Hello,

We sell equipment for private pools and need a corded, tracked cleaning robot for next season. It should clean floor, walls and water line in pools up to 10 by 5 m, normally 2 m deep, and stand 5 m of depth. We expect to sell 30,000 a year, and it may cost us 140 euros to make, without the supply.

An owner drops it in, switches on and leaves it for a 2.5 hour cycle. It should travel at 10 m/min or more, brush a strip at least 250 mm wide, and pump 13 m³/h or more through its filter. It has to turn by itself without winding up its cable. The filter should hold 3 litres and 1 kg of wet dirt, and come out from above without tools. Leaves and hair will jam the pump now and then, and the owner must be able to clear it by hand. With only the filter out, a 12 mm test finger must not touch moving pump parts.

It must stay within 500 x 450 x 330 mm and 9.5 kg without its cable. It should drain as it is lifted. The handle must take 240 N. People will also haul it up by the cable, so allow 100 N there.

It runs from our poolside supply: 24 V DC, 7.5 A at most, with 110 W for normal running. Our floating cable is 12 m long and 10.5 mm thick, with 1.5 mm² cores. It arrives with its three-pin plug fitted, 29 mm across the nut. Whatever is electrical in the robot must be IP68. Everything else lives in chlorinated water and strong sun.

We mould and assemble in house. Around us are the usual suppliers for machining, sheet metal, casting, forging, extrusion, rubber, foam, springs, electronics and motors.

Regards,
Product manager, pool equipment

The designer's answer:

**What the pool asks of the machine**

The robot has to grip a wet wall, carry its own water pump and still be light to lift. On a wall its weight under water pulls it down, and only pump suction and jet press it on. I therefore aim for near-neutral buoyancy: about 590 g under water, or 5.8 N. Suction and an upward jet should give about 15 N. At a friction of 0.8 that holds 12 N, twice the weight.

At 5 m the water presses with 49 kPa. The sealed lid measures about 200 x 106 mm with round corners, 19,700 mm², so it carries 965 N. On the deck the handle must take 240 N. The robot's 80 N leaves 160 N for water not yet drained.

**Filter behind, motors ahead**

Stacking the filter over the motors would shorten the body. But the floor takes 22 mm, a box over a 63 mm pump motor lying down about 70, the filter 187, and the duct and lid 63. That is 342 mm against a limit of 330. So they stand one behind the other, between the rollers.

Water enters a 140 x 30 mm slot in the floor, at about 1 m/s for 15 m³/h. It rises into the basket, leaves through four meshes with about 600 cm² open, and reaches the pump clean. The lid carries the duct to the rear louvres, so one movement opens everything above the basket.

**One drive motor, and water to steer**

Two track motors would steer simply. But the rear roller is one brush across the body, and tracks at different speeds would need it split. A second 36 mm gearmotor also weighs 415 g with its shaft, against 192 g for a 28 mm steering motor, and the cost aim speaks against it.

So one gearmotor drives the right large wheel. Its track turns the rear roller, and the roller drives the left track. A cowl over the impeller turns 110° either way and sends the whole jet to one side outlet, for about 7 N. Sliding the whole robot sideways takes 0.8 x 5.8 = 4.6 N, and more as far as the intake's suction holds it down. Left and right turns alternate, to keep the cable from winding up.

**Torque, gears and rollers**

The gearmotor gives 1.5 N m at 110 rpm. A 12-tooth pinion in a 48-tooth ring gives 6 N m at the wheel. Over a 69 mm pitch radius that is 87 N of pull at 11.9 m/min, before losses. Skidding the robot on a dry deck takes 0.8 x 80 = 64 N.

At the 2.2 N m peak the tooth force is 2.2 / 0.0135 = 163 N. With a 16 mm face and module 2.25, tooth bending is about 15 MPa, which acetal carries. The 8 mm shaft overhangs its bearing by 27 mm and sees about 92 MPa of bending there, and about 104 MPa at the cross pin's hole, 11 mm from the load. The hole's notch about doubles that, close to 316's fatigue limit, so the shaft's life must be worked out. A cross pin carries the torque into the pinion.

The same ring drives the front brush at 110 rpm, with 0.2 N m allowed. Its fins bend 1.5 mm on the floor. Wheels and bushes are acetal, which runs in water without grease; 0.3 mm of play lets sand through. The TPU tracks are moulded short and stretched on, so there is no tensioner. PVA foam rings carry the rear and grip wet tile.

**Pump and steering**

Moving 15 m³/h against 6 kPa is 25 W of water power. I allow 0.17 N m at 2,800 rpm, and the motor is rated at 0.2. A 66 mm axial impeller runs with 1 to 1.3 mm of radial clearance.

The steering motor is held to 0.2 N m. Through 14 and 56 teeth the cowl gets 0.8 N m. Deep water presses the sealed lid in and the pinion sinks with it, so the trough below leaves 1.1 mm. Whether that suffices at 5 m is still to be calculated: a bare 3 mm roof could sink 0.7 to 2.8 mm.

**Keeping water out and heat moving**

All three motors and the board share one box. Die-cast aluminium would lead heat away, but would need a coating against chlorinated water and cost more. I choose 30% glass-filled polypropylene and give the pump its own heat path. The motor takes 24 x 3.2 = 77 W and gives 59 W, so 18 W must leave for a whole 2.5 hour cycle. A nickel-plated brass carrier, bolted flat on its face, reaches through the lid into the water. It also holds two shaft seals with grease between them.

The seals are rated at 2.5 bar against 0.5 bar at depth. The 3 mm housing O-ring lies in a 2.3 mm groove, 23% squeezed. Fourteen snap-on clips close the box and save as many screws and bosses.

**How the pieces are made**

At 30,000 a year, moulds pay for nearly every plastic piece. Thermoformed shells would need cheaper tools, but the posts, forks and screw bosses would have to be added separately.

- Body and ducts: ASA, moulded. It stands sun and is coloured through, so it needs no paint. Bosses and walls are drafted, and slides form the chassis' sides.
- Basket and filter frames: polypropylene. The frames are moulded over die-cut polyester mesh.
- Roller tubes: extruded PVC, sawn. Four inner keys run the whole length and carry the torque.
- Brush skins: moulded TPE, buttoned round the tubes. Flaps and suction strip: pressed EPDM.
- Seal carrier: forged, then turned where seals and O-ring sit.
- Motor plates: stamped 316. Ballast: sawn 316 bar. Floats: closed-cell foam.

Motors, seals, bearing, gland, grommet, pins and screws are bought.

**Cable and wiring**

The cable enters the box through an M20 gland, loops to a clamp on the chassis wall, and rises through a split grommet. The grommet's 30 mm hole passes the 29 mm plug, so the fitted plug stays on. Cores of 1.5 mm² lose about 1.2 V at 4.4 A. Inside, no two headers on the board are alike, so the leads are hard to mix up.

**Building and clearing it**

Flap, strip, springs and ballast go into the chassis first. The closed motor unit is lowered in and slid sideways, so that its drive shaft passes the chassis wall; then come clamp, shroud, cowl and manifold. The upper body comes down along the cable and is screwed from below. Brush, wheels, roller and tracks follow, and the side panels clip on last.

The owner opens the lid and lifts out the basket, whose bottom swings open. To clear the pump, a cover slides up out of the manifold and the impeller is reached through the cowl's window.

**Check against the brief**

- Size: met, about 450 x 409 x 296 mm.
- Mass: met on paper, 8.1 kg specified; a count piece by piece gives nearer 8.4 kg, which could add 0.3 kg under water.
- Speed: met, 11.9 m/min at the tracks, about 11 after the cable's loss.
- Brushed width: met, 278 mm over the fins of the narrower brush.
- Flow, wall grip, the water line, and turning without winding up the cable: to be tested.
- Filter: met for volume, about 4 litres, and for emptying without tools. The 1 kg load is to be tested.
- Finger guard: missed. The legs round the pump's inlet leave only about 10.6 mm. But with the lid open, a finger can reach over the pump cover and through the cowl's window, and touch the impeller less than 50 mm below that cover's top edge. The supply must be off before the lid is opened. As nobody can count on that, the robot needs a sealed switch before release that cuts off all three motors when the lid opens; how soon the impeller then stands still has to be timed.
- Clearing a jam by hand: met only while the cowl's window faces the rear. If the power is cut during a turn, the cowl's wall bars the way. Before release the controller must therefore be made to turn the window to the rear at every switch-on, before the pump starts; whether leaves can hold the cowl too has to be tested. As the cowl cannot turn with the lid open, the manual must tell an owner who meets the wall to shut the lid, switch off and on again, and reopen it after a few seconds with the supply off.
- Power: open. Rated currents take 4.35 A x 24 V = 104 W of 110, but the gearmotor may draw 0.5 A more, which makes 116 W. Starting takes up to 6.4 A, but a jam while driving 8.05 A, over the supply's 7.5. The controller must keep within both limits.
- Handle: the bar lies ahead of all six screws, so the front two take about 170 N each, not an even 40 N; estimated stress is up to 31 MPa. To be tested.
- Cable pull, draining, the pump's heat over a 2.5 hour cycle, life in chlorinated water and sun, 5 m depth and IP68: to be tested.
- Reach: met at 2 m depth with the supply at mid-length. The far corner takes 7.1 + 2 m, and about half a metre lies inside the robot, which leaves about 2.4 m for the deck. In 5 m of water the same path takes 12.1 m, so the cable would be pulled taut and slantwise there.
- Cost: not costed; this must be done before release. One drive motor, unpainted ASA and snap clips serve it.

Weak spots: the foam rings' surface runs at 15.5 m/min against the tracks' 11.9, so one of them always slips and wears, and the rings' foam must be proved or replaced by a tougher one. Only about a fifth of the underwater weight lies on the large wheels, and the centre of buoyancy is only about 7 mm above the centre of mass, so floats and ballast must be trimmed in wall tests. The filter panels' 2 mm bars will bow under a clogged mesh: at 6 kPa they would see about 230 MPa, where polypropylene yields near 30, so they must be about 7 mm deep. The basket springs are 304 wire, which chlorinated water can pit, so they must be wound from 316.

The model doesn't have these changes yet: it still has the 304 springs and the thin filter bars, and it lacks the lid switch, the controller's limits on total current, the controller's turning of the cowl's window to the rear at every switch-on, and the manual's advice for a blocked window.

design.py (build123d, millimetres) builds the pieces and their assembly, and ends with product, the parts list, where each made piece names the folder of its shop programs. Its other words: bodies: what moves as one, the first standing still; joins: how the copies of a body hold; joints: a tree, each at 0 in the pose drawn; after: joints that move first; holds_by: the pair that keeps a setting, or hand, or load; flexible: thin and springy; couples: gears, screws, belts and cables; rolls: how it runs on the floor; cables: drawn only; order: each copy with the way it comes from, and how far; show: about six seconds of the product at work; comes_out: pulls right out; along: threaded on before the wire is fixed; limbs: a latch, tab or flap that bends as part of its piece; yearly: how many are made in a year; spec: the ratings, loads, sizes and flows of such a product; drives: what moves each axis; tools: tool points with their payload. Part 1 of 4:

FILE: design.py
"""Tracked pool cleaner. X runs across, Y along travel (large wheels at +Y), Z up."""

import functools
import math

from build123d import *


# ---- Moulding and screws
WALL = 2.8
DRAFT, LEAST_DRAFT = 0.7, 0.55
PILOT, CLEAR = 3.4, 4.6  # holes for 4.2 mm thread-forming screws
BOSS_D, BOSS_H = 8.4, 15
SEAT = 2.5  # plastic under a screw's head
PRESS = 0.08  # interference of the press fits
PLUG_D, PLUG_HEAD = 4, 5.8  # pull-through plugs of the rubber pieces

# ---- Axles (y, z). At rest the rear stands on its foam rings, so the small wheels ride 6 mm high.
WHEELBASE = 330
SMALL_R, LARGE_R = 34.5, 69  # pitch radii of the track
TRACK_T, LUG_H = 3, 3
RING_R = 45
REAR_AXLE = Vector(-WHEELBASE / 2, RING_R)
FRONT_AXLE = Vector(WHEELBASE / 2, LARGE_R + TRACK_T / 2 + LUG_H)
SPAN = (FRONT_AXLE - REAR_AXLE).length
TRACK_TILT = math.degrees(math.atan2(FRONT_AXLE.Y - REAR_AXLE.Y, WHEELBASE))

# ---- Final gears: a pinion drives the ring in the large wheel, and the ring the brush's pinion
MODULE, PINION_TEETH, RING_TEETH, SHIFT, BACKLASH = 2.25, 12, 48, 0.3, 0.4
PRESSURE_ANGLE = 20
CENTRES = MODULE * (RING_TEETH - PINION_TEETH) / 2
DRIVE_ANGLE, BRUSH_ANGLE = 150, -52.5
DRIVE_AXLE = FRONT_AXLE + Vector(CENTRES, 0).rotate(Axis.Z, DRIVE_ANGLE)
BRUSH_AXLE = FRONT_AXLE + Vector(CENTRES, 0).rotate(Axis.Z, BRUSH_ANGLE)
PINION_X, PINION_HUB_X = (168, 184), 162.5

# ---- Tracks and wheels; x is measured from the robot's centre plane
TRACK_X, TRACK_W = 183, 34
LUGS, SMALL_TEETH, LARGE_TEETH = 48, 21, 42
TOOTH_H, TOOTH_W = 6.2, 19
# The slack track is 7 mm shorter than its way round the wheels: their pitch radii exceed its own by this share, and their centres lie further apart
TRACK_STRETCH, TRACK_SHORT = 0.017, 0.7
WHEEL_X, WEB_X, FLANGE_X = (167, 196), (186, 188.4), 193
SPOKES = 4
POST_D, BUSH_D, POST_END = 28, 33.6, 193
BUSH_X = 162.5
PLAY = 0.3  # running play of the water-lubricated bearings
JOURNAL_D, FORK_BORE, HEX_AF, HEX_X, HEX_PLAY = 24, 32, 20, (177, 189), 0.25
COLLAR_X, CHEEK_D = 175, 122
PANEL_X = 197.5
PANEL_PEGS = [(100, -27), (100, 27), (234, -18), (234, 18)]  # along and across the panel, from the large wheel
PANEL_CLIPS = [(112, -1), (246, 1)]  # along the panel, and the way that each barb faces
PEG_SEAT, CLIP_W = 194, 14

# ---- Rollers
TUBE_D, TUBE_WALL, TUBE_HALF, TUBE_KEYS, SPIGOT_L = 44, 2, 149, 4, 20
SLEEVE_T, FIN_ROWS, FIN_T, FIN_SLIT = 2, 16, 1.2, 1.5
FIN_EDGES = [8.5, 36.5, 65, 93, 120, 148]  # where the fins are slit, from the middle out
FIN_PHASE, SKIN_SLOT_X, SKIN_SLOT_ANGLE = 11, (22, 80), 147
SKIN_PADS, SKIN_PAD_ANGLES = [(15, 72), (87, 93.5), (119.5, 135)], (122, 181)  # thicken the rear skin at its seam
SKIN_SEAM, BRUSH_SEAM = 170, 182  # degrees round the skins
SEAM_GAP, SEAM_TABS, TAB_NECK, TAB_HEAD, TAB_DEPTH = 0.8, 10, 11, 17, 2.6
STRETCH = 0.98  # soft sleeves are made this much smaller than what they grip
RING_X, RING_BORE_R = (94, 119), STRETCH * (TUBE_D / 2 + SLEEVE_T)
FIN_R, BRUSH_BITE = RING_R + 0.3, 1.5  # the rear fins meet the floor as the soft rings flatten; the active brush's always bend on it
BRUSH_R, BRUSH_HALF, BRUSH_PHASE = BRUSH_AXLE.Y + TRACK_STRETCH * LARGE_R + BRUSH_BITE, 141, 270 - BRUSH_SEAM  # the stretched track lifts its axle
BRUSH_FIN_EDGES = [8.5, 35, 61, 87, 113, BRUSH_HALF - 1]
BRUSH_PIN_D, BRUSH_BUSH_D, BRUSH_HEX_AF, HOLDER_X, BRUSH_END_PLAY = 14, 18.6, 10.4, 144.6, 0.45
HOLDER_SCREWS = [(-24, 6), (24, 6)]  # from the brush's axis

# ---- Chassis
FLOOR_Z = 19
FLOOR_TOP = FLOOR_Z + 3
TUB = [(FLOOR_Z, 159.4, -143), (185, 161.4, -147.5)]  # z, half width, rear
TUB_FLARE = [(88, 160.5, -145.7), (112, 160.8, -149), (138, 161.1, -153.3), (160, 161.4, -158), (185, 161.8, -165)]
TUB_FRONT, TUB_REAR_R, TUB_FRONT_R = 198, 62, 45
TUB_RIM = [(-190, 184), (60, 132), (150, 132), (215, 108)]  # y, z
SKIRT_FROM = -92  # ahead of this y the band's skirt meets the rim, behind it the rim's lip meets the band
RIB_PITCH, RIB_W, RIB_H, RIBS_END = 7.3, 3.8, 0.95, 28
FORK_X, FORK_ROOT = (158, 161.4), (-114.6, -90)
LEDGE_Y, LEDGE_Z = -139, 85
REAR_RECESS_R, FRONT_RECESS_R = 49, 47
INTAKE, INTAKE_TOP = (140, 30), 58
BAY_Y = -42  # middle of the intake and the basket
DRAIN_X, DRAIN_W, DRAIN_ROWS = [-75, -45, -15, 15, 45, 75], 25, [(51, 61), (64, 73)]
DRAIN_PLUG_Z, DRAIN_HALF = 79.5, 92
FLOOR_DRAINS, FLOOR_DRAIN_W, FLOOR_DRAIN_Y = [s * x for x in (6, 18, 30, 42, 69, 103, 115) for s in (-1, 1)], 9, (-107, -88)
STRIP, FRINGE_Z, FRINGE_PITCH, TAIL_T = (236, 68), 6, 13.5, 1
STRIP_PLUGS = [(x, BAY_Y + s * STRIP[1] / 2) for x in (-108, -66, -22, 22, 66, 108) for s in (-1, 1)]
POCKET_Y, POCKET_Z, POCKET_X = (-40, 44), (FLOOR_TOP, 74), 141
POCKET_SCREWS, POCKET_EAR_X = [(y, sum(POCKET_Z) / 2) for y in (-50, 54)], 173
FLOAT = (82.5, 50.5, 31.8)
FRONT_FLOAT = [(-105, 230), (-105, 161), (30, 161), (52, 140), (200, 140), (200, 230)]  # plan; it is larger over the gearmotor
NOSE_FLOAT = [(-112, 205), (-112, 175.6), (-6.7, 175.6), (-6.7, 185.8), (6.7, 185.8), (6.7, 175.6), (160, 175.6), (160, 205)]  # plan; its notch is on the motor unit's front pillar
SPRING_AT = [(x, BAY_Y + y) for x in (-88, 88) for y in (-48, 48)]
SPRING_D, SPRING_WIRE, SPRING_FREE, BASKET_SINK = 14, 1, 36, 0.6  # under a clogged mesh the basket sinks so far, onto the springs' posts
BALLAST, BALLAST_Z, BALLAST_SCREW_X, BALLAST_HOLE = (140, 25, 6), 34, 55, 4.5
BALLAST_AT = [Pos(0, -95), Pos(-114, -36) * Rot(0, 0, 90)]  # one bar trims the rear, the other the left
BALLAST_SCREWS = [tuple((bar * Pos(x, 0)).position)[:2] for bar in BALLAST_AT for x in (-BALLAST_SCREW_X, BALLAST_SCREW_X)]
BODY_POSTS = [(s * x, y, z) for x, y, z in ((138, -72, 140), (139, 89, 122)) for s in (-1, 1)]

# ---- Body. Its seams lie on planes that fall toward the front: (z at y = 0, fall).
# A plan is (rear y, rear corner x, y, widest x, y, front corner x, y, front y).
BAND_LOW, BAND_LOW_PLAN = (135.5, 0.208), (-178, 158, -178, 184, 50, 176, 207, 222)
BAND_TOP, BAND_TOP_PLAN = (200, 0.28), (-168.5, 136, -166, 174, 60, 166, 191, 207)
SHELL_LOW_PLAN = (-164, 135, -164, 173.4, 60, 165.4, 190, 206)
SHELL_TOP, SHELL_TOP_PLAN = (255.4, 0.28), (-114, 123, -116, 149, 60, 154, 174, 186)
LID_PLAN = (-115, 124, -117, 150, 60, 155, 175, 187)
SHELL_RIBS, SHELL_RIB_FIRST, SHELL_RIB_PITCH = 7, 2.6, 7.6
SEAM = [(-126.5, 235.4), (-61.5, 272.6)]  # y, z: between the louvre panel and the shell
LOUVRE_HALF = (36, 46.8)  # half widths of the lowest and highest slot
VANE_ANGLE, VANE_T, VANE_INSET = 55, 1.9, 9  # the vanes throw the jet up, which holds the robot down
OUTLET_Y, SCOOP, FRONT_SEAM_Y = (38, 82), 42, 126
SHORT_SCOOP = 12  # ahead of the side outlets, and beside the louvres
GAP, LOUVRE_GAP = 0.6, 0.3  # between the lid and its neighbours, and under the louvre panel
BAY_HALF, BAY_REAR, BAY_FRONT = 120, -119, 36
SHELL_POSTS = [(s * x, y) for x, y in ((130, -26), (131, 22), (92, 162)) for s in (-1, 1)]
HANDLE_PADS = [(s * x, y, z) for x, y, z in ((132, 70, 239.8), (126, 104, 230.3), (121, 130, 232)) for s in (-1, 1)]  # on the shell's ledge
HANDLE_SCREWS = [(x, y) for x, y, _ in HANDLE_PADS]
ARCH_RIBS, ARCH_RIB_T, ARCH_DEPTH = [[(109, 130), (93, 150), (72, 158.5)], [(121, 130), (101, 154), (80, 170.5), (50, 178.4)]], 2.2, 16
TOP_COVER_SCREWS = [(-104, 140), (104, 140)]
GRIP_SCREWS, GRIP_SEAT = [(-45, 169), (45, 169)], 279
PLATE_SCREWS, PLATE_SCREW_Z = [(x, y) for x in (-74, 74) for y in (-66, 12)], 267
LOUVRE_SCREWS, LOUVRE_SCREW_Z = [(-92, -90), (92, -90)], 269
HINGE, HINGE_X, HINGE_PIN_D, HINGE_SCREW_Y = Vector(-146, 249.5), 60, 5.6, -129
LID_SWING, LID_STOP_Y = 100, -139
TROUGH = [(8.8, -122), (11.6, -112), (13.9, -104), (16.5, -90), (17.8, -73), (18.5, -30)]  # radius, x: 0.3 mm clear of the swinging louvre panel
FACET_HALF, FACET_DEPTH, FACET_LEAN = 95, 1.3, 21  # a crescent off the band's rear edge
THUMB_GROOVES = (-30, -10, 10, 30)
# The roof that lid and handle share: sections across it, y and (x, z) from the middle out.
ROOF = [
    (-130, [(0, 295.5), (60, 295.5), (100, 295.5), (125, 295), (142, 294), (158, 291)]),
    (-88, [(0, 290.5), (60, 289.5), (100, 287.5), (125, 285.5), (142, 283.5), (158, 279)]),
    (-45, [(0, 290.5), (60, 287.5), (100, 281.5), (125, 276.5), (142, 272), (158, 265)]),
    (5, [(0, 292.5), (60, 288), (100, 279.5), (125, 271), (141, 262.5), (158, 248)]),
    (55, [(0, 293.5), (60, 288), (100, 277.5), (125, 266), (141, 254), (157, 233)]),
    (102, [(0, 293.5), (60, 289), (100, 279.5), (126, 268), (143, 252), (157, 222)]),
    (150, [(0, 295), (60, 290.5), (100, 281), (124, 268.5), (137, 250), (147, 218)]),
    (204, [(0, 290.5), (60, 284), (95, 272.5), (113, 259), (124, 240), (133, 212)]),
]
LID_FRONT = [(165, 63), (110, 56), (65, 54), (52, 86)]  # x, y: the lid's front edge, out to its tongue
HAND_HOLE, HOLE_SKIRT = (182, 85, 149), 5.8  # width, from y, to y; the depth of its wall
HANDLE_PLAN, SKIRT = [(151, 40), (158, 110), (158, 176), (108, 196), (0, 196)], 11
WING_EDGE = [(88, 231.5), (104, 233.5), (120, 239), (140, 248), (220, 252)]  # y, z: the handle's lower edge leaves the shell
GROMMET_AT, GROMMET_Z = (-62, 124), 236
CABLE_WAY = [(-70, 101), (-146, 101), (-146, 156), (-118, 156), (-100, 148), (-70, 148)]  # through the band's ledge
COVER_REAR = [(20, 75.5), (90, 79.5), (200, 99)]  # x, y: the top cover's rear edge
COVER_TOP, COVER_CROWN, COVER_FRONT, LATCH_Y, LATCH_SLOT = 270, 78, 185.6, 84, (81, 87)

# ---- Motor unit
UNIT_Y, UNIT_HALF, UNIT_R = 107, (100, 53), 42  # the housing's middle, half sizes and corner radius
UNIT_FLOOR, UNIT_RIM, UNIT_ROOF, UNIT_WALL = 66, 132, 150, 3
UNIT_CHAMFER = [(142, UNIT_FLOOR), (160, 86)]  # y, z: clears the brush
UNIT_FLANGE, FLANGE_T, COVER_FLANGE_T, BEAD = 11, 4.4, 3.4, 0.8
CORD, GROOVE = 3, (4, 2.3)  # O-ring, and its groove's width and depth
UNIT_EARS = [(-80, 34), (80, 34), (0, 179)]
CLIPS_AT, CLIP_LENGTH, FLANGE_ROOT = (-46, -19, 19, 46), 20, 4.2  # along the long sides; each end and each corner has one more
SNOUT_X, SNOUT_BORE, SNOUT_R, CAP_CORD, CAP_EAR = 147, 42.6, 25, 2.5, (27.2, -4.5)
NOSE_D, NOSE_END, CAP_GAP = 28, 161, 0.2  # the cap stands this far off the snout, so that its screws clamp the gearmotor's plate
SHAFT_D, SHAFT_FLAT = 8, 1
CROSS_PIN, CROSS_PIN_X = (3, 18), 165  # ISO 2338, through the gearmotor's shaft
SEAL, SEAL_BORE = (22, 7), 21.85  # 8 x 22 x 7, to the sizes of DIN 3760
BEARING = (16, 5)  # 688
GEARMOTOR_X, GEARMOTOR_D, GEARBOX_L, GEARMOTOR_CAN, GEARMOTOR_BOSS, GEARMOTOR_PCD = 137, 36, 39.5, 57, 22, 28
PLATE_T, PLATE_KEYS, PLATE_KEY_W = 2, 4, 3.5
PUMP_PLATE_Z = UNIT_RIM - PLATE_T
CARRIER_D, CARRIER_FLANGE, CARRIER_TOP, CARRIER_BORE = 30, (50, 3), 162, 10
CARRIER_CORD, CARRIER_GROOVE, CARRIER_GROOVE_Z = (26, 2.5), (3.3, 1.9), 143  # O-ring, and its groove's width and depth
PUMP_Y, PUMP_FACE, PUMP_D, PUMP_L, PUMP_BOSS, PUMP_PCD = 96, PUMP_PLATE_Z - CARRIER_FLANGE[1], 63, 92, 25, 40
PUMP_PLATE_SCREWS = [(-41, 14), (-30, -25), (72, -4), (0, 43)]  # from the pump's axis
STEER_D, STEER_BOX_L, STEER_CAN, STEER_ENCODER, STEER_BOSS, STEER_PCD = 28, 33, 38, 12, 16, 22
STEER_SHAFT_D, STEER_SEAL, STEER_SEAL_BORE = 6, (16, 7), 15.85  # 6 x 16 x 7, to the sizes of DIN 3760
WELL_BOTTOM = 24
CABLE_D, WIRE_D = 10.5, 1.9
GLAND_AT, GLAND_D, GLAND_WALL = (-76, 114), 20, 2  # M20 x 1.5
GROMMET = (30, CABLE_D + 0.1, 35)  # hole, bore, flange; the plug passes the hole
CLAMP_AT, CLAMP_SCREW_Y, CLAMP_X, CLAMP_BITE = Vector(147, 112), 10, 157.2, 1.6  # on the left wall, at (y, z)
BOARD_AT, BOARD, BOARD_Z, BOARD_T = (-64, UNIT_Y), (56, 88), 84, 1.6
BOARD_CORNER, BOARD_TAB, BOARD_SCREWS = 24, (42, 19), [(-21.5, 0), (22, -30), (22, 30), (63.5, 32)]
TERMINALS = {"supply": (4, 36.5), "drive": (0, 21), "pump": (6, -37), "steering": (50, 39)}  # on the board
HEADERS = {"supply": ("VH_B3P-VH", 3, 3.96), "drive": ("XH_B2B-XH-A", 2, 2.5), "pump": ("VH_B2P-VH", 2, 3.96), "steering": ("PH_B6B-PH-K", 6, 2)}

# ---- Pump and ducts
IMPELLER_D, IMPELLER_Z, BLADES, BLADE_SPAN, BLADE_PITCH, BLADE_T, HUB_D = 66, (168, 187), 3, 92, 42, 2.2, 15
SHROUD_BOTTOM, DECK_Z, DECK_T, GUARD_LEGS = 166, 186, 2.4, 18
SHROUD_SCREWS, SHROUD_SEAT = [(-80, 78), (80, 78), (0, 149)], 164
HOOD_SCREWS = [(s * x, y) for x, y in ((78, 44.5), (106, 93.5), (38, 133)) for s in (-1, 1)]
HOOD_Z, HOOD_REAR, HOOD_WALL = DECK_Z + DECK_T, 40.4, 2.2
HOOD_ROOF = [(30, 283), (42, 283), (54, 280), (94, 251)]  # y, z
DIVERTER_R, DIVERTER_WALL, DIVERTER_GAP, DIVERTER_DRAFT = 39.4, 2, 0.5, 2
DIVERTER_SHOULDER, DIVERTER_CROWN, CROWN_R, PIVOT_D = 229, 249, 9, 6
DIVERTER_WINDOW, DIVERTER_SWING, DIVERTER_LIP = 50, 110, 5  # degrees: half the window, the turn to either side, and the window's lips
STEER_MODULE, STEER_TEETH, DIVERTER_TEETH, STEER_ANGLE, STEER_GEAR_Z = 1.5, 14, 56, -15, (182.5, 188)
STEER_AT = Vector(0, PUMP_Y) + Vector(STEER_MODULE * (STEER_TEETH + DIVERTER_TEETH) / 2, 0).rotate(Axis.Z, STEER_ANGLE)
STEER_HUB, STEER_SEAT = (10.4, 168), 183  # the pinion's hub: across, and its lower end; where it sits on its shaft
STEER_RELIEF = 1  # in the shroud, under the pinion, which sinks with its motor as deep water presses the unit's cover in
WING_X, WING_BEND, WING_Y, WING_TOP = 120, 100, (39, 87), 225.7
OUTLET_HALF, OUTLET_H, OUTLET_X = 18.5, 32, (115.4, 140.75)
OUTLET_AT = Vector(sum(WING_Y) / 2, HOOD_Z + 0.1)
HATCH_HALF, HATCH_Y, HATCH_LIFT = 51.4, (37.2, 39.3), 60  # the impeller's cover
DUCT_HALF, DUCT_WALL, PLATE_FRONT = 49, 3, 39

# ---- Filter basket
BASKET_HALF, BASKET_Z, BASKET_WALL, BASKET_DRAFT = (105, 66), (47.4, 232), 2.2, 1
COLLAR_Z, COLLAR_OUT = 218, 8
MOUTH_OUT = COLLAR_OUT - BASKET_WALL + 0.2  # the collar's inside, at its rim
LIP_T, LIP_LAP, LIP_LEAD, LIP_GAP = 2, 2, 1, 0.15  # the duct plate's lip in that mouth; it ends above the folded bail
LIP_DRAFT, LIP_LEAD_ANGLE = 6, 35  # the draft clears the rim as the lid swings
WINDOW_Z, LONG_WINDOW, SHORT_WINDOW = (68, 206), 180, 102
MESH_T, GRID_T, GRID_LAP = 0.3, 2, 4
BOTTOM_Z, INLET_TOP, INLET_PLUGS = 45, 74, [(x, -13.9) for x in (-54, -18, 18, 54)]
PIN_D, PIN_L, PIN_SEAT, PIN_HOLE = 3, 8, 2.96, 3.5  # ISO 8746, the hole that it is driven into, and the one that it turns in
BAIL_Z = COLLAR_Z + BASKET_WALL + 4.05
BOTTOM_HINGE, LUG_X = Vector(BASKET_HALF[1] + 1.5, 51.8), (96, 99)
CATCH_Z, CATCH_Y = 63.5, -BASKET_HALF[1] + 2.2
RIM_H, RIM_GAP, RIM_LEAD_ANGLE = 7, 0.5, 20  # the bottom's rim round the frame's foot; its lead-in starts at the hinge's height
RIM_NOTCH, RIM_CORNER = 13, (93, 58)  # the rim leaves off at this x beside the catch, and at this x and y beside the hinges
INLET_FLAP_T = 1

LYING = CABLE_D / 2
CABLE_LOOP = [(-85, 113, 199), (-108, 112, 209), (-130, 111, 199), (-139, 110, 177), (-136, 106, 154), (-126, 97, 127), (-121, 91, 98), (-125, 99, 75),
              (-136, 119, 66), (-147, 139, 75), (-152, 147, 98)]
CABLE_RISE = [(-147, 147, 137), (-133, 146, 162), (-108, 141, 186), (-78, 131, 203)]
CABLE_RUN = [(-63, 121, 262), (-72, 114, 282), (-93, 108, 291), (-118, 104, 284), (-143, 100, 267), (-190, 100, 215), (-250, 118, 130),
             (-315, 142, 58), (-370, 147, 25), (-397, 135, 13), (-428, 128, 7), (-455, 146, LYING), (-448, 178, LYING), (-405, 198, LYING),
             (-280, 262, LYING), (-100, 310, LYING), (60, 325, LYING)]
COIL = [  # the cable runs out along one arc, and back along the next
    [(182, 304, LYING), (252, 262, 6), (306, 172, 16), (323, 129, 8), (322, 76, LYING), (298, 15, LYING), (264, -21, LYING)],
    [(188, 320, 37), (266, 290, 37), (340, 220, 37), (382, 149, 38), (382, 94, 38), (344, 23, 38), (271, -46, 38)],
    [(178, 336, 16), (250, 301, 19), (311, 236, 21), (342, 170, 19), (341, 110, 16), (313, 49, 16), (262, -13, 16)],
    [(186, 334, 6), (265, 297, LYING), (332, 236, 6), (376, 159, 16), (386, 97, 24), (362, 40, 27), (315, -14, 27), (263, -55, 27)],
    [(184, 331, 26), (264, 302, 27), (327, 229, 28), (363, 163, 27), (367, 105, 27), (340, 47, 27), (274, -18, 27)],
    [(178, 358, LYING), (259, 325, 8), (337, 226, 15), (379, 169, 10), (392, 108, 14), (376, 53, 16), (333, -2, 16), (272, -52, 16)],
]
NEAR_TURNS = [[(243, -30, 7), (234, -39, 24), (248, -47, 39)], [(231, -18, 16), (211, -42, 19), (230, -67, 27)],
              [(240, -20, 28), (222, -40, 30), (238, -57, 16)]]
FAR_TURNS = [[(130, 318, 37), (85, 305, 37), (55, 340, 35), (85, 375, 28), (130, 362, 18)], [(120, 336, 16), (50, 300, 16), (5, 340, 16),
    (50, 385, 16), (120, 350, 29)], [(110, 368, LYING), (62, 325, 26), (78, 270, LYING), (140, 243, LYING)]]
LAST_LOOP = [(200, 216, LYING), (250, 205, LYING), (302, 200, LYING), (349, 166, LYING), (392, 96, LYING), (390, 44, LYING), (355, -11, LYING),
             (301, -46, LYING), (254, -61, LYING), (226, -74, LYING), (221, -99, 10)]
PLUG_TAIL, PLUG_NOSE, PLUG_NUT_D = Vector(235, -123, 14.5), Vector(290, -196, 14.5), 29


# ======== Shapes that several pieces use

def lean(height, draft=DRAFT):
    return abs(height) * math.tan(math.radians(draft))


def turned(*outline):
    """A solid of revolution about Z, from (radius, z) corners."""
    return Solid.revolve(Face(Wire.make_polygon([(r, 0, z) for r, z in outline])), 360, Axis.Z)


def peg(d, z0, z1, draft=DRAFT, at=(0, 0)):
    """A round peg or core pin, d across at z0, that narrows toward z1."""
    return Pos(at[0], at[1]) * turned((0, z0), (d / 2, z0), (d / 2 - lean(z1 - z0, draft), z1), (0, z1))


def frame(x0, x1, y0, y1, z, r=0):
    wire = Wire.make_polygon([(x0, y0, z), (x1, y0, z), (x1, y1, z), (x0, y1, z)])
    return wire.fillet_2d(r, wire.vertices()) if r > 0 else wire


def block(x0, x1, y0, y1, z0, z1, r=0, draft=DRAFT):
    """A block with corner radius r that has its sizes at z0 and narrows toward z1."""
    d = lean(z1 - z0, draft)
    if not d:
        return Solid.extrude(Face(frame(x0, x1, y0, y1, z0, r)), (0, 0, z1 - z0))
    return Solid.make_loft([frame(x0, x1, y0, y1, z0, r), frame(x0 + d, x1 - d, y0 + d, y1 - d, z1, r and r - d)], True)


def box(x0, x1, y0, y1, z0, z1):
    return block(min(x0, x1), max(x0, x1), min(y0, y1), max(y0, y1), z0, z1, draft=0)


def drawn_in(corners, by):
    """A polygon's corners, with each side moved inward."""
    points = [Vector(p[0], p[1]) for p in map(tuple, corners)]
    inward = math.copysign(90, sum(a.cross(b).Z for a, b in zip(points, points[1:] + points[:1])))
    normals = [(b - a).normalized().rotate(Axis.Z, inward) for a, b in zip(points, points[1:] + points[:1])]
    return [p + (m + n) * (by / (1 + m.dot(n))) for p, m, n in zip(points, normals[-1:] + normals, normals)]


def prism(corners, z0, z1, draft=0):
    """A prism on a polygon that has its corners at z0 and narrows toward z1."""
    base = Wire.make_polygon([(p[0], p[1], z0) for p in map(tuple, corners)])
    if not draft:
        return Solid.extrude(Face(base), (0, 0, z1 - z0))
    return Solid.make_loft([base, Wire.make_polygon([p + Vector(0, 0, z1) for p in drawn_in(corners, lean(z1 - z0, draft))])], True)


def across(outline, x0=-300, x1=300):
    """A side view, (y, z) corners, drawn across the robot."""
    return Plane.YZ * prism(outline, x0, x1)


def both(half):
    """A whole outline from its right half."""
    return [*half, *[(-x, y) for x, y in reversed(half) if x]]


def pair(*shapes):
    return [*shapes, *[s.mirror(Plane.YZ) for s in shapes]]


def polar(r, angle):
    return r * math.cos(math.radians(angle)), r * math.sin(math.radians(angle))


def around(shape, count, start=0):
    return [Rot(0, 0, start + 360 * k / count) * shape for k in range(count)]


def hexagon(af, z0, z1):
    return prism([polar(af / math.sqrt(3), 60 * k) for k in range(6)], z0, z1, DRAFT)


def axle(at, side=1):
    """The frame of a piece that turns about an axle at (y, z): its Z points out to that side."""
    return Location(Plane((0, *tuple(at)[:2]), x_dir=(0, side, 0), z_dir=(side, 0, 0)))


def slope(level, lift=0):
    return Plane((0, 0, level[0] + lift), x_dir=(1, 0, 0), z_dir=(0, level[1], 1))


def height(level, y):
    return level[0] - level[1] * y


def over(level, lift=0):
    """All that lies above a seam's plane."""
    return slope(level, lift) * box(-400, 400, -400, 400, 0, 400)


def under(level, lift=0):
    return slope(level, lift) * box(-400, 400, -400, 400, -400, 0)


def boss(at, root, tip, floor=None):
    """A screw boss and its pilot hole, which is cored down to floor."""
    way = math.copysign(1, tip - root)
    floor = root if floor is None else floor
    mouth = turned((0, tip + way), (PILOT / 2 + 0.5, tip + way), (PILOT / 2 + 0.5, tip), (PILOT / 2, tip - way * 0.5),
                   (PILOT / 2 - lean(tip - floor, LEAST_DRAFT), floor), (0, floor))
    return peg(BOSS_D + 2 * lean(tip - root), root, tip, at=at), Pos(at[0], at[1]) * mouth


def pillar(at, root, tip):
    """A hollow post that ends in a screw boss: the post, and its two cores."""
    way = math.copysign(1, tip - root)
    shoulder = tip - way * BOSS_H
    foot = 12.6 + 2 * lean(shoulder - root, 1.2)
    stem, pilot = boss(at, shoulder - way, tip, shoulder)
    return peg(foot, root, shoulder, 1.2, at) + stem, [peg(foot - 4.4, root - way, shoulder - way * SEAT, 1.2, at), pilot]


def well(at, mouth, end):
    """A cup whose end bears on the next piece, with the screw's head inside it: the cup, and its core."""
    way = math.copysign(1, end - mouth)
    r = 5.2 + lean(end - mouth, 1.2)
    seat = end - way * SEAT
    core = turned((0, mouth - way), (r, mouth - way), (5.2, seat), (CLEAR / 2, seat), (CLEAR / 2, end + way), (0, end + way))
    return peg(2 * r + 4.4, mouth, end, 1.2, at), Pos(at[0], at[1]) * core


def plug(root, wall):
    """A pull-through plug along +Z whose head lies behind a wall."""
    neck = root + wall
    return turned((0, root - 0.5), (PLUG_D / 2, root - 0.5), (PLUG_D / 2, neck), (PLUG_HEAD / 2, neck), (PLUG_HEAD / 2, neck + 0.5), (1.2, neck + 3),
                  (0, neck + 3))


def shaft_bore(shaft_d, mouth, seat):
    """The bore for a motor's shaft with a flat on +X; it is closest at its seat."""
    d = shaft_d + 0.06 + 2 * lean(seat - mouth, LEAST_DRAFT)
    return peg(d, mouth, seat, LEAST_DRAFT) & block(-d, d / 2 - SHAFT_FLAT, -d, d, mouth, seat, draft=LEAST_DRAFT)


# ======== Body: band, ribbed shell, lid and handle

def plan_wire(plan, level, inset=0):
    """A plan, laid on a sloping plane."""
    rear, xr, yr, wide, middle, xf, yf, front = plan
    rear, wide, front = rear + inset, wide - inset, front - inset
    xr, yr, xf, yf = xr - 0.9 * inset, yr + 0.9 * inset, xf - 0.9 * inset, yf - 0.9 * inset
    back = [(0, rear), (0.7 * xr, rear), (xr, yr), (xr, yr), (wide, (middle + yr) / 2), (wide, middle)]
    nose = [(wide, middle), (wide, (middle + yf) / 2), (xf, yf), (xf, yf), (0.6 * xf, front), (0, front)]
    quarters = [back, nose, [(-x, y) for x, y in nose[::-1]], [(-x, y) for x, y in back[::-1]]]
    return Wire([Edge.make_bezier(*[Vector(x, y, height(level, y)) for x, y in quarter]) for quarter in quarters])


def blend(a, b, share):
    return tuple(u + (v - u) * share for u, v in zip(a, b))


def band_hull(inset=0, past=0):
    return Solid.make_loft([plan_wire(blend(BAND_LOW_PLAN, BAND_TOP_PLAN, t), blend(BAND_LOW, BAND_TOP, t), inset) for t in (-past, 1 + past)], True)


def shell_wire(share, rise, inset=0):
    return plan_wire(blend(SHELL_LOW_PLAN, SHELL_TOP_PLAN, share), (BAND_TOP[0] + rise, BAND_TOP[1]), inset)


SHELL_H = SHELL_TOP[0] - BAND_TOP[0]
RIB_RISES = [SHELL_RIB_FIRST + k * SHELL_RIB_PITCH for k in range(SHELL_RIBS)]


def shell_hull(inset=0, past=0.1):
    return Solid.make_loft([shell_wire(t, t * SHELL_H, inset) for t in (-past, 1 + past)], True)


@functools.cache
def ribbed_hull():
    """The dark storey. Each rib is a ledge over an upright face, so it leaves the mould upward."""
    steps = [(0, 0)]
    for rise in RIB_RISES:
        share = rise / SHELL_H
        steps += [(share - 0.036, rise - 1.9), (share - 0.033, rise + 0.5), (share + 0.018, rise + 1)]
    return Solid.make_loft([shell_wire(*step) for step in [*steps, (1, SHELL_H)]], True)


def behind_seam(gap):
    a, b = (Vector(*p) + Vector(-gap, gap) for p in SEAM)
    a, b = a - (b - a) * 2, b + (b - a) * 2
    return across([a, b, (-300, b.Y), (-300, a.Y)])


def between_ribs(k):
    """From and to which rise the wall is bare between rib k and the next."""
    return RIB_RISES[k] + 1.3, min(RIB_RISES[k] + SHELL_RIB_PITCH - 1.2, SHELL_H - 1.4)


@functools.cache
def roof(depth=0):
    """The solid under the roof, or under a skin of that depth."""
    wires = []
    for y, half in ROOF:
        points = [Vector(x * (1 - depth / 175), y, z - depth) for x, z in both(half[::-1])]
        feet = [Vector(p.X, y, 170) for p in (points[-1], points[0])]
        top = Edge.make_spline(points, parameters=[0, 1.6, 3, 5, 8, 12.5, 17, 20, 22, 23.4, 25])
        wires.append(Wire([top, *Wire.make_polygon([points[-1], *feet, points[0]], close=False).edges()]))
    return Solid.make_loft(wires)


def roof_z(at, depth=0):
    return max(p.Z for p, _ in roof(depth).find_intersection_points(Axis((*at, 0), (0, 0, 1))))


def pad_z(level, y):
    """A pad stands clear of its sloping ledge."""
    return height(level, y) + 4


def pads_on(level, places):
    return [(x, y, pad_z(level, y)) for x, y in places]


def sloping_ledge(level, window, pads=(), posts=()):
    """A ledge under a seam's plane, with pads for screws from below and hanging posts: what to add, and what to core."""
    ledge = [under(level) - under(level, -WALL) - window]
    cores = []
    for x, y, z in pads:
        cup, core = well((x, y), height(level, y) - 8, z)
        ledge.append(cup - under(level, -WALL / 2))
        cores.append(core)
    for x, y, tip in posts:
        post, holes = pillar((x, y), height(level, y) + 4, tip)
        ledge.append(post - over(level, -WALL / 2))
        cores += holes
    return ledge, cores


def track_room(side=1, grow=0):
    """The band arches over the track and over the chassis' cheek."""
    place = panel_place(side)
    return [place * Solid.extrude(Face(teardrop(TRACK_T / 2 + LUG_H + 8 + grow, TRACK_X - TRACK_W / 2 - 2 - grow)), (0, 0, 60)),
            axle(FRONT_AXLE, side) * peg(CHEEK_D + 0.8 + 2 * grow, 156 - grow, 230, 0)]


HINGE_SCREWS = [(s * HINGE_X, HINGE_SCREW_Y) for s in (-1, 1)]


def rim_z(y):
    """The height of the chassis' rim along its rear part."""
    (y0, z0), (y1, z1) = TUB_RIM[:2]
    return z0 + (z1 - z0) * (y - y0) / (y1 - y0)


def band_skirt():
    """An inner wall that comes down to the chassis' rim, so that the pump draws through the intake and not over the rim."""
    def wall(inset, way):
        return Solid.make_loft([Pos(0, 0, z - FLOOR_Z) * tub_wire(FLOOR_Z, TUB[1][1] - 0.6, -200, inset - way * lean(z - 108, 0.6))
                                for z in (108, 240)], True)
    start = (SKIRT_FROM, rim_z(SKIRT_FROM))
    side_view = [*[(y, z + 0.1) for y, z in [start, *TUB_RIM[1:]]], *[(y, height(BAND_TOP, y) - 1) for y in (215, SKIRT_FROM - 2)]]
    ends = pair(block(TUB[1][1] - 1.5, 175, SKIRT_FROM - 1, SKIRT_FROM + 2, 200, 160))  # they close the gap to the band's wall
    return (wall(0, 1) - wall(0.9, -1) + ends) & band_hull(1.9, 0.1) & across(side_view)


def louvre_swing(grow=0):
    """The trough that the louvre panel's lower edge swings into. Its front wall stops the lid."""
    end = TROUGH[0][1]
    half = [(0, end - grow), *[(r + grow, x - grow * (x == end)) for r, x in TROUGH]]
    wall = LID_STOP_Y + grow
    return axle(HINGE) * turned(*half, *[(r, -x) for r, x in half[::-1]]) & across([(-190, 200), (wall - lean(39), 200), (wall + lean(39), 278),
        (-190, 278)])


def hinge_seat():
    """Under the right hinge block: a pad for its foot, and two gussets to the trough."""
    top = pad_z(BAND_TOP, HINGE_SCREW_Y)
    pad = block(HINGE_X - 7.6, HINGE_X + 7.6, LID_STOP_Y - 1, HINGE_SCREW_Y, top - 8, top) - under(BAND_TOP, -WALL / 2)
    side = across([(LID_STOP_Y, 228), (BAY_REAR - 1, 229.5), (BAY_REAR - 1, 240), (LID_STOP_Y, 240)]) & under(BAND_TOP, -WALL / 2)
    return [pad, *[block(x - 1.1, x + 1.1, -150, -110, 240, 220) & side for x in (HINGE_X - 8, HINGE_X + 8)]]


def outlet_sill():
    """A fin that closes the shell's notch under the right side outlet."""
    y = OUTLET_AT.X
    return block(OUTLET_X[1] + 0.4, OUTLET_X[1] + 2.6, y - OUTLET_HALF + 1.6, y + OUTLET_HALF - 1.6, height(BAND_TOP, y) - 8,
                 OUTLET_AT.Y + 1.7) - under(BAND_TOP, -WALL / 2)


def gate_pad(level, front, half, rise):
    """An upright pad on a leaning wall's front edge, where the melt enters."""
    foot = height(level, front)
    return block(-half, half, front - 2.1, front, foot, foot + rise) - under(level)


def band_facet():
    rear = BAND_TOP_PLAN[0] + FACET_DEPTH
    down = Vector(0, -math.tan(math.radians(FACET_LEAN)), -1)
    a, b, c, d, e = (Vector(x, y, height(BAND_TOP, rear)) - down * 2 for x, y in
                     ((-FACET_HALF, rear + 1.8), (0, rear), (FACET_HALF, rear + 1.8), (FACET_HALF, rear - 9), (-FACET_HALF, rear - 9)))
    return Solid.extrude(Face(Wire([Edge.make_three_point_arc(a, b, c), *Wire.make_polygon([c, d, e, a], close=False).edges()])), down * 12)


def make_band():
    outlet = (OUTLET_X[1] + 0.3, OUTLET_AT.X + OUTLET_HALF + 0.7)
    window = prism(both([(0, BAY_REAR), (BAY_HALF - 10, BAY_REAR), (BAY_HALF, BAY_REAR + 10), (BAY_HALF, BAY_FRONT), (outlet[0], BAY_FRONT), outlet,
                         (WING_X + 2, outlet[1]), (WING_X + 2, 90), (112, 102), (100, 112), (78, 148), (70, 168), (0, 168)]), 100, 300)
    window += prism(CABLE_WAY, 100, 300)
    ledge, cores = sloping_ledge(BAND_TOP, window, pads_on(BAND_TOP, SHELL_POSTS + HINGE_SCREWS), BODY_POSTS)
    x, y, _ = BODY_POSTS[-1]
    stay = block(x + 5, TUB[1][1] - 1, y - 1.1, y + 1.1, 185, 150) & under(BAND_TOP, -WALL / 2)  # ties the front post to the skirt
    with BuildPart() as band:
        add(band_hull())
        add(band_hull(3.1, 0.1) - ledge[0], mode=Mode.SUBTRACT)
        add(louvre_swing(WALL) & band_hull(1.9, 0.1) & under(BAND_TOP, -WALL / 2))
        add([*ledge[1:], band_skirt(), *pair(*hinge_seat(), outlet_sill(), stay)])
        add(gate_pad(BAND_LOW, BAND_LOW_PLAN[-1] + 0.1, 6, 3.4))
        add([louvre_swing(), band_facet(), *cores, *track_room(1), *track_room(-1)], mode=Mode.SUBTRACT)
    return band.part


def shell_x(y, rise):
    """How far out the shell's side lies."""
    return max(v.X for v in shell_wire(rise / SHELL_H, rise).intersect(Plane((0, y, 0), z_dir=(0, 1, 0))))


def outlet_slots():
    """The slots of the right side outlet, each with a long and a short scoop that lead into it."""
    slots = []
    for k in range(5):
        y0, y1 = (y + way * 4 * (k in (0, 4)) for y, way in zip(OUTLET_Y, (1, -1)))
        floors = []
        for rise in between_ribs(k):
            start, mouth = shell_x(y0 - SCOOP, rise) + 0.2, shell_x(y0, rise) - 2
            end = y1 + SHORT_SCOOP
            corners = [(230, y0 - SCOOP), (start, y0 - SCOOP), (mouth, y0), (mouth - 4, y0), (mouth - 4, y1), (mouth + 0.3, y1),
                       (shell_x(end, rise) + 0.2, end), (230, end)]
            floors.append(Wire.make_polygon([(x, y, height(BAND_TOP, y) + rise) for x, y in corners]))
        slots.append(Solid.make_loft(floors, True))
    return slots


def outlet_pocket():
    """Walls that lead the right side jet to its slots, and shut these off from the pump's suction."""
    x, (y0, y1), y = OUTLET_X[1], OUTLET_Y, OUTLET_AT.X
    walls = block(x + 0.05, 190, y0 - 5, y1 + 5, 250, 170, draft=LEAST_DRAFT) - block(x + 2.1, 200, y0 - 3.1, y1 + 3.1, 170, 250, draft=LEAST_DRAFT)
    notch = block(x - 5, x + 8, y - OUTLET_HALF + 1, y + OUTLET_HALF - 1, 170, OUTLET_AT.Y + OUTLET_H - 1.7, draft=LEAST_DRAFT)
    return (walls - notch) & shell_hull(1.9) & under(SHELL_TOP, -WALL / 2) & over(BAND_TOP, 0.1)


def handle_gussets():
    """They carry the right front screw of the handle over to the shell's wall."""
    x, y = HANDLE_SCREWS[-1]
    z = height(SHELL_TOP, y)
    side = Plane.XZ * prism([(x - 16, z + 5), (x - 16, z - 7), (x + 10, z - 17), (190, z - 17), (190, z + 5)], -200, 0)
    return [block(100, 190, y + off - 1.1, y + off + 1.1, z + 5, z - 20) & side & shell_hull(1.9) & under(SHELL_TOP, -WALL / 2) for off in (-8, 8)]


def make_shell():
    window = prism(both([(0, -200), (BAY_HALF, -200), (BAY_HALF, 86), (104, 100), (84, 124), (78, 152), (0, 152)]), 100, 330)
    ledge, cores = sloping_ledge(SHELL_TOP, window, HANDLE_PADS + pads_on(SHELL_TOP, TOP_COVER_SCREWS), pads_on(BAND_TOP, SHELL_POSTS))
    with BuildPart() as shell:
        add(ribbed_hull())
        add([shell_hull(3.1) - ledge[0], behind_seam(-GAP / 3)], mode=Mode.SUBTRACT)
        add([*ledge[1:], *pair(outlet_pocket(), *handle_gussets()), gate_pad(BAND_TOP, SHELL_LOW_PLAN[-1] + 0.1, 3, 2.4)])
        add([*cores, *pair(*outlet_slots())], mode=Mode.SUBTRACT)
        add(box(-200, 200, FRONT_SEAM_Y - 0.5, FRONT_SEAM_Y + 0.5, 150, height(SHELL_TOP, FRONT_SEAM_Y) + 1) - shell_hull(1.2), mode=Mode.SUBTRACT)  # seam line
    return shell.part


def crest(k):
    """Where rib k stands out furthest at the rear, (y, z)."""
    y = blend(SHELL_LOW_PLAN, SHELL_TOP_PLAN, RIB_RISES[k] / SHELL_H - 0.033)[0]
    return Vector(y, height(BAND_TOP, y) + RIB_RISES[k] + 0.5)


def louvre_half(k):
    return blend(LOUVRE_HALF[:1], LOUVRE_HALF[1:], k / (SHELL_RIBS - 2))[0]


def louvre_scoops():
    """At the right end of each slot the wall dips toward it."""
    def wall(x, rise):
        return min(v.Y for v in shell_wire(rise / SHELL_H, rise).intersect(Plane.YZ.offset(x)))
    scoops = []
    for k in range(SHELL_RIBS - 1):
        x0, x1, floors = louvre_half(k) - 1, louvre_half(k) + SHORT_SCOOP, []
        low, high = between_ribs(k + 1)
        for rise, depth in ((low, 1.3), (high - 0.9, -0.1)):
            corners = [(x0, wall(x0, rise) + depth), (x1, wall(x1, rise) - 0.2), (x1, wall(x1, rise) - 2), (x0, wall(x0, rise) - 2)]
            floors.append(Wire.make_polygon([(x, y, height(BAND_TOP, y) + rise) for x, y in corners]))
        scoops.append(Solid.make_loft(floors, True))
    return scoops


def louvre_slots():
    """Six slots that widen upward; the ribs run on between them as vanes. Each has a half that opens up, and one that opens down."""
    down, thick = Vector(*polar(1, -VANE_ANGLE)), Vector(*polar(VANE_T, 90 - VANE_ANGLE))
    edges = [*[crest(k) + Vector(0.5, 0) for k in range(2, SHELL_RIBS)], crest(SHELL_RIBS - 1) + Vector(5.4, 2.6)]
    uppers, lowers = [], []
    for k, edge in enumerate(edges):
        half, sill = louvre_half(k), crest(k + 1) + thick
        foot = sill + down * ((edge.X - sill.X - 0.7) / down.X)
        uppers.append(across([sill - down * 4, foot, edge, edge + Vector(0.3, 5)]) & block(-half - 0.1, half + 0.1, -190, -90, edge.Y + 8,
            foot.Y - 1))
        lowers.append(across([foot, foot - Vector(0.2, 7), edge + down * 16, edge]) & block(-half - 0.1, half + 0.1, -190, -90, foot.Y - 8,
            edge.Y + 1))
    return uppers, lowers


def vane_block():
    """The panel is thicker where the vanes are cut from it."""
    (low, high), first, last = (half + VANE_T for half in LOUVRE_HALF), crest(1).X + 2.4, crest(SHELL_RIBS - 1).X
    plan = prism(both([(low + 0.6, first), (high + 0.2, last - 1), (high + 0.2, last + 9.6)]), 290, DUCT_RAMP[-1][1] + SEAT, LEAST_DRAFT)
    return plan & shell_hull(1.9) & under(SHELL_TOP) - shell_hull(VANE_INSET)


def make_louvre_panel():
    between_ears = prism(both([(0, -200), (62, -200), (62, -104), (82, -78), (BAY_HALF, -72), (BAY_HALF, 0), (0, 0)]), 200, 330)
    ears = under(SHELL_TOP) - under(SHELL_TOP, -WALL) - between_ears  # screwed to the lid
    cups = [well(at, height(SHELL_TOP, at[1]) + 4, LOUVRE_SCREW_Z - SEAT) for at in LOUVRE_SCREWS]
    with BuildPart() as panel:
        add(ribbed_hull() & behind_seam(GAP / 3))
        add([shell_hull(3.1) - ears, under(BAND_TOP, LOUVRE_GAP)], mode=Mode.SUBTRACT)
        add([vane_block(), *[cup - over(SHELL_TOP, -WALL / 2) for cup, _ in cups]])
        add([*[core for _, core in cups], *[half for halves in louvre_slots() for half in halves]], mode=Mode.SUBTRACT)
        add(pair(*louvre_scoops()), mode=Mode.SUBTRACT)
    return panel.part


def lid_plan(gap=0):
    return prism(both([(0, -200), (LID_FRONT[0][0], -200), *[(x + gap, y + gap) for x, y in LID_FRONT], (0, LID_FRONT[-1][1] + gap)]), 150, 330)


def lid_hull(inset=0):
    return Solid.make_loft([plan_wire(LID_PLAN, (SHELL_TOP[0] + rise, SHELL_TOP[1]), inset + 0.22 * rise) for rise in (-5, 75)], True)

def make_lid():
    bosses = [boss(at, roof_z(at, WALL) + 1.5, z, roof_z(at, WALL) - 0.8) for ats, z in ((PLATE_SCREWS, PLATE_SCREW_Z),
        (LOUVRE_SCREWS, LOUVRE_SCREW_Z)) for at in ats]
    catch, duct = COVER_TOP - SEAT - 0.4, DUCT_HALF + DUCT_WALL
    with BuildPart() as lid:
        add(roof() & lid_hull())
        add(lid_plan(), mode=Mode.INTERSECT)
        add([roof(WALL) & lid_hull(2.4), under(SHELL_TOP, 0.2)], mode=Mode.SUBTRACT)
        add([post for post, _ in bosses])
        add(block(-duct, duct, PLATE_FRONT + 0.1, PLATE_FRONT + 2.4, 295, HOOD_ROOF[0][1] + 0.2) & roof(1.4))  # closes the duct over the manifold
        add(across([(LATCH_Y - 0.6, 292), (LATCH_Y + 0.1, catch - 5), (LATCH_Y + 2, catch - 5), (LATCH_SLOT[1] + 1.2, catch - 1),
                    (LATCH_SLOT[1] + 1.2, catch), (LATCH_Y + 2.3, catch), (LATCH_Y + 2, 291)], -9, 9))  # latch
        add([hole for _, hole in bosses], mode=Mode.SUBTRACT)
        add([box(x - 0.6, x + 0.6, 58, 82, 280, 300) - roof(0.6) for x in THUMB_GROOVES], mode=Mode.SUBTRACT)
    return lid.part


def handle_plan(inset=0):
    """The handle seen from above, drafted."""
    wires = []
    for z in (200, 310):
        d = inset + lean(z - 200, 1) - 0.6
        right = [Vector(x - d * x / 155, y - d * (y > 150), z) for x, y in HANDLE_PLAN]
        left = [Vector(-p.X, p.Y, z) for p in right[::-1]]
        wires.append(Wire([Edge.make_bezier(*right), Edge.make_bezier(*left), Edge.make_line(left[-1], right[0])]))
    return Solid.make_loft(wires, True)


def hand_hole(grow=0):
    width, y0, y1 = HAND_HOLE
    d = grow + lean(25, 1)
    return block(-width / 2 - d, width / 2 + d, y0 - d, y1 + d, 310, 230, 27 + d, 1)


def under_wings(lift=0):
    edge = Edge.make_spline([Vector(-200, y, z + lift) for y, z in [(60, 231.5), *WING_EDGE]])
    a, b = edge @ 0, edge @ 1
    return Solid.extrude(Face(Wire([edge, *Wire.make_polygon([b, (b.X, b.Y, 150), (a.X, a.Y, 150), a], close=False).edges()])), (400, 0, 0))


def wall_along(line, thick, z0, z1):
    """A drafted wall on a line of points, so thick at z0."""
    points = [Vector(*p) for p in line]
    normals = [(b - a).normalized().rotate(Axis.Z, 90) for a, b in zip(points, points[1:])]
    offsets = [(m + n) * (thick / 2 / (1 + m.dot(n))) for m, n in zip(normals[:1] + normals, normals + normals[-1:])]
    return prism([*[p + d for p, d in zip(points, offsets)], *[p - d for p, d in zip(points, offsets)][::-1]], z0, z1, LEAST_DRAFT)


def arch_ribs():
    """Two ribs run under the handle's bar, inside the grip, from one front boss to the other."""
    return [wall_along(both(rib), ARCH_RIB_T, 296, 240) - roof(ARCH_DEPTH) for rib in ARCH_RIBS]


def handle_webs():
    """They brace the right two front bosses, above the top cover."""
    middle, front = HANDLE_SCREWS[3], HANDLE_SCREWS[5]
    lines = [[(middle[0] + 2, middle[1] - 12), middle, front], *[[(x - 15, y), (x + 20, y)] for x, y in (middle, front)]]
    return [wall_along(line, ARCH_RIB_T, 285, 235) & over(BAND_TOP, COVER_CROWN + 0.5) for line in lines]


def lid_rebate():
    """A ledge on the handle that laps under the lid's front edge."""
    strip = (lid_plan(GAP + 2) - lid_plan(-2.5)) & block(-138, 138, 40, 72, 235, 300)
    return (strip & roof(WALL + 0.2) - roof(WALL + 2)) + (strip - lid_plan(GAP) & roof(1.4) - roof(WALL + 1))


def make_handle():
    bosses = [boss((x, y), 300, z, roof_z((x, y), WALL) - 2) for x, y, z in HANDLE_PADS]
    bosses += [boss(at, 300, GRIP_SEAT, roof_z(at, 2)) for at in GRIP_SCREWS]
    with BuildPart() as handle:
        add((roof() & handle_plan()) - hand_hole())
        fillet(handle.faces().sort_by(SortBy.AREA).filter_by(lambda f: f.normal_at().Z > 0.5)[-1].inner_wires()[0].edges(), 3.5)
        add(lid_plan(GAP), mode=Mode.SUBTRACT)
        add([(roof(WALL) & handle_plan(2.4)) - hand_hole(2.8), roof(SKIRT), under(SHELL_TOP, 0.2), under_wings()], mode=Mode.SUBTRACT)
        add(roof(HOLE_SKIRT) & hand_hole(5), mode=Mode.SUBTRACT)
        add(lid_rebate())
        add([stiffener & roof(1.4) for stiffener in (*[post for post, _ in bosses], *arch_ribs(), *pair(*handle_webs()))])
        add([hole for _, hole in bosses], mode=Mode.SUBTRACT)
        add(block(-7, 7, 171, 176, 300, 285, 2.3), mode=Mode.SUBTRACT)  # lets the air out
    return handle.part


def grip_ends():
    return prism(both([(92, 130), (128, 181.5), (128, 200)]), 305, 235, 3.5)


def make_grip():
    """The dark underside of the handle: a channel round its ribs."""
    def tray(inset):
        half = [(0, HAND_HOLE[2] + 4.5), (70, HAND_HOLE[2] + 4.5), (90, HAND_HOLE[2] - 4), (104, 130), (114, 136), (107, 158), (82, 176),
                (45, 185), (0, 187)]
        outline = Wire.make_polygon([(x, y, 300) for x, y in both(half)[1:] if x])
        outline = outline.fillet_2d(5.5, outline.vertices())
        return Solid.extrude_taper(Face(outline.offset_2d(-inset) if inset else outline), (0, 0, -60), 1)
    cups = [well(at, GRIP_SEAT - 12, GRIP_SEAT) for at in GRIP_SCREWS]
    with BuildPart() as grip:
        add(tray(0) & roof(5) & grip_ends())
        add([roof(19), tray(2.2) - roof(16.6)], mode=Mode.SUBTRACT)
        add([cup - roof(17.8) for cup, _ in cups])
        add([core for _, core in cups], mode=Mode.SUBTRACT)
    return grip.part


def cover_hull(inset=0):
    """The top cover carries the shell's ribs on under the handle, and rises to the lid's latch."""
    rib = SHELL_RIB_FIRST + (SHELL_RIBS + 1) * SHELL_RIB_PITCH
    ribbed = [(SHELL_H + 1.4, SHELL_H + 0.2), (rib - 2, rib - 1.9), (rib - 1.8, rib + 0.5), (rib + 1, rib + 1), (SHELL_H + 13.6, SHELL_H + 13.6)]
    smooth = [(SHELL_H - 6, SHELL_H - 6), (SHELL_H + 12.5, SHELL_H + 12.5)]
    wires = [shell_wire(share / SHELL_H, rise, 1.15 * inset) for share, rise in (smooth if inset else ribbed)]
    wires.append(shell_wire(COVER_CROWN / SHELL_H, COVER_CROWN - inset, 13 + 0.4 * inset))
    hump = [(60, 70, COVER_TOP), (LATCH_SLOT[1] + 7, 58, COVER_TOP), (146, 30, 233)]  # y, half width, z
    sections = [Wire.make_polygon([(x, y, z) for x, z in both([(half + 34 - inset, top - 34 - inset), (half - inset / 2, top - inset)])])
                for y, half, top in hump]
    return Solid.make_loft(wires, True) + (Solid.make_loft(sections, True) - under(BAND_TOP, SHELL_H + 8))


def behind_cover(shift, z0, z1):
    return prism(both([(200, -200), *[(x, y + shift) for x, y in COVER_REAR[::-1]]]), z0, z1, LEAST_DRAFT)


def latch_slot():
    return box(-9.5, 9.5, *LATCH_SLOT, COVER_TOP - SEAT - 1, COVER_TOP + 1)


def make_top_cover():
    cable_cup = peg(GROMMET[2] + 7.6, 262, GROMMET_Z - 2, 2, GROMMET_AT)
    bosses = [boss(at, height(BAND_TOP, at[1]) + COVER_CROWN - 1, pad_z(SHELL_TOP, at[1]), height(BAND_TOP, at[1]) + COVER_CROWN - 4)
              for at in TOP_COVER_SCREWS]
    with BuildPart() as cover:
        add([cover_hull(), gate_pad((SHELL_TOP[0] + 0.2, SHELL_TOP[1]), COVER_FRONT, 2.5, 2.2)])
        add(cable_cup & cover_hull(SEAT / 2))
        add(behind_cover(2.6, 238, 295) & block(-141, 141, 60, 110, 238, 295) & roof(WALL + 0.3))  # shuts the hand hole off from the pump's suction
        add([cover_hull(SEAT) - cable_cup, behind_cover(0.1, 310, 200)], mode=Mode.SUBTRACT)
        add([post & cover_hull(SEAT / 2) for post, _ in bosses])
        add([hole for _, hole in bosses], mode=Mode.SUBTRACT)
        add([peg(GROMMET[2] + 3.8, 275, GROMMET_Z, 2, GROMMET_AT), peg(GROMMET[0], GROMMET_Z, GROMMET_Z - 3, 0, GROMMET_AT)], mode=Mode.SUBTRACT)
        add([peg(10.4, 270, 230, 1, at) for at in HANDLE_SCREWS[2:]], mode=Mode.SUBTRACT)  # pass the handle's bosses
        add(latch_slot(), mode=Mode.SUBTRACT)
    return cover.part


# y, z of the duct's underside
DUCT_RAMP = [(BAY_REAR + 3, BASKET_Z[1]), *[(y, height(BAND_TOP, y) + 0.4) for y in (BAY_REAR, HINGE.X - 13.2)]]


def hinge_ring(r):
    return axle(HINGE) * peg(2 * r, -200, 200, 0)


def make_front_float():
    """Closed-cell foam, shut in between the band's ledge and the shell's. Under water it takes most of the load off the large wheels."""
    with BuildPart() as foam:
        add(shell_hull(3.5) & prism(FRONT_FLOAT, 130, 240, 1))
        add([under(BAND_TOP, 0.1), over(SHELL_TOP, -WALL - 0.2)], mode=Mode.SUBTRACT)
        add([peg(18.8, 230, 145, 1, at) for at in [*SHELL_POSTS[-2:], TOP_COVER_SCREWS[1]]], mode=Mode.SUBTRACT)
    return foam.part


def basket_lip():
    """It laps into the basket's mouth, and its lead-in centres the basket as the lid shuts."""
    out, root = MOUTH_OUT - LIP_GAP, BASKET_Z[1]
    knee, tip = root - LIP_LAP, root - LIP_LAP - LIP_LEAD
    lap, lead_in = basket_block(out, root, knee, LIP_DRAFT), basket_block(out - lean(LIP_LAP, LIP_DRAFT), knee, tip, LIP_LEAD_ANGLE)
    return lap + lead_in - basket_block(out - LIP_T, tip, root)


def make_duct_plate():
    """Closes the basket, and with the lid forms the duct from the pump to the louvres."""
    (rear, z), (end_y, end_z) = DUCT_RAMP[0], DUCT_RAMP[-1]
    side = across([(PLATE_FRONT, z), *DUCT_RAMP, (end_y, end_z + 0.9), (end_y + 60, end_z + 51), (PLATE_FRONT - 0.7, 300)])  # the top follows the louvre panel
    under_lid = roof(WALL + 0.25) + box(0, 60, -160, -125, 200, 280)
    cups = [well(at, z, PLATE_SCREW_Z) for at in PLATE_SCREWS]
    with BuildPart() as plate:
        add(block(-BAY_HALF + 5, BAY_HALF - 5, rear, PLATE_FRONT, z, z + SEAT, 12))
        add(across([*DUCT_RAMP, *[(y, h + SEAT) for y, h in DUCT_RAMP[::-1]]], -DUCT_HALF - 1, DUCT_HALF + 1) & side)
        add(pair(block(DUCT_HALF, DUCT_HALF + DUCT_WALL, -160, 60, z, 300, draft=LEAST_DRAFT) & side & under_lid))  # the duct's walls
        add([cup for cup, _ in cups])
        add(Pos(0, BAY_Y) * basket_lip())
        add([*[core for _, core in cups], hinge_ring((HINGE_PIN_D + PLAY) / 2)], mode=Mode.SUBTRACT)
    return plate.part


def hinge_cores():
    return [axle((HINGE.X - HINGE_SCREW_Y, HINGE.Y), s) * peg(2.2, 14, 4.5, 0) for s in (1, -1)]


def make_hinge_block():
    """Built on its screw, with the hinge's pins toward -Y; it serves on either side."""
    foot, reach, z = pad_z(BAND_TOP, HINGE_SCREW_Y), HINGE.X - HINGE_SCREW_Y, HINGE.Y
    shoulder, heel = HINGE_X - DUCT_HALF - DUCT_WALL - 0.1, LID_STOP_Y - HINGE_SCREW_Y + 0.4
    cheek = [(reach - 4.2, z), (reach - 3.4, z - 2.4), (heel, foot), (4, foot), (4.2, z), (3.8, z + 4), (reach - 1, z + 4), (reach - 3.4, z + 2.4)]
    with BuildPart() as hinge:
        add([peg(BOSS_D + 0.4, z, foot), peg(BOSS_D + 0.4, z, foot + BOSS_H + 1)])
        add([block(-shoulder + 1, shoulder - 1, reach - 2, 2, z, z + way * 1.5) for way in (-1, 1)])  # web
        add(pair(*[block(shoulder - 3, shoulder, -30, 10, z, z + way * 12, draft=LEAST_DRAFT) & across(cheek) for way in (-1, 1)]))
        add(pair(Pos(0, reach, z) * Rot(0, 90, 0) * peg(HINGE_PIN_D, shoulder - 1, shoulder + 3.6, 0)))
        add([boss((0, 0), foot + BOSS_H - 1, foot)[1], *hinge_cores()], mode=Mode.SUBTRACT)
    return hinge.part
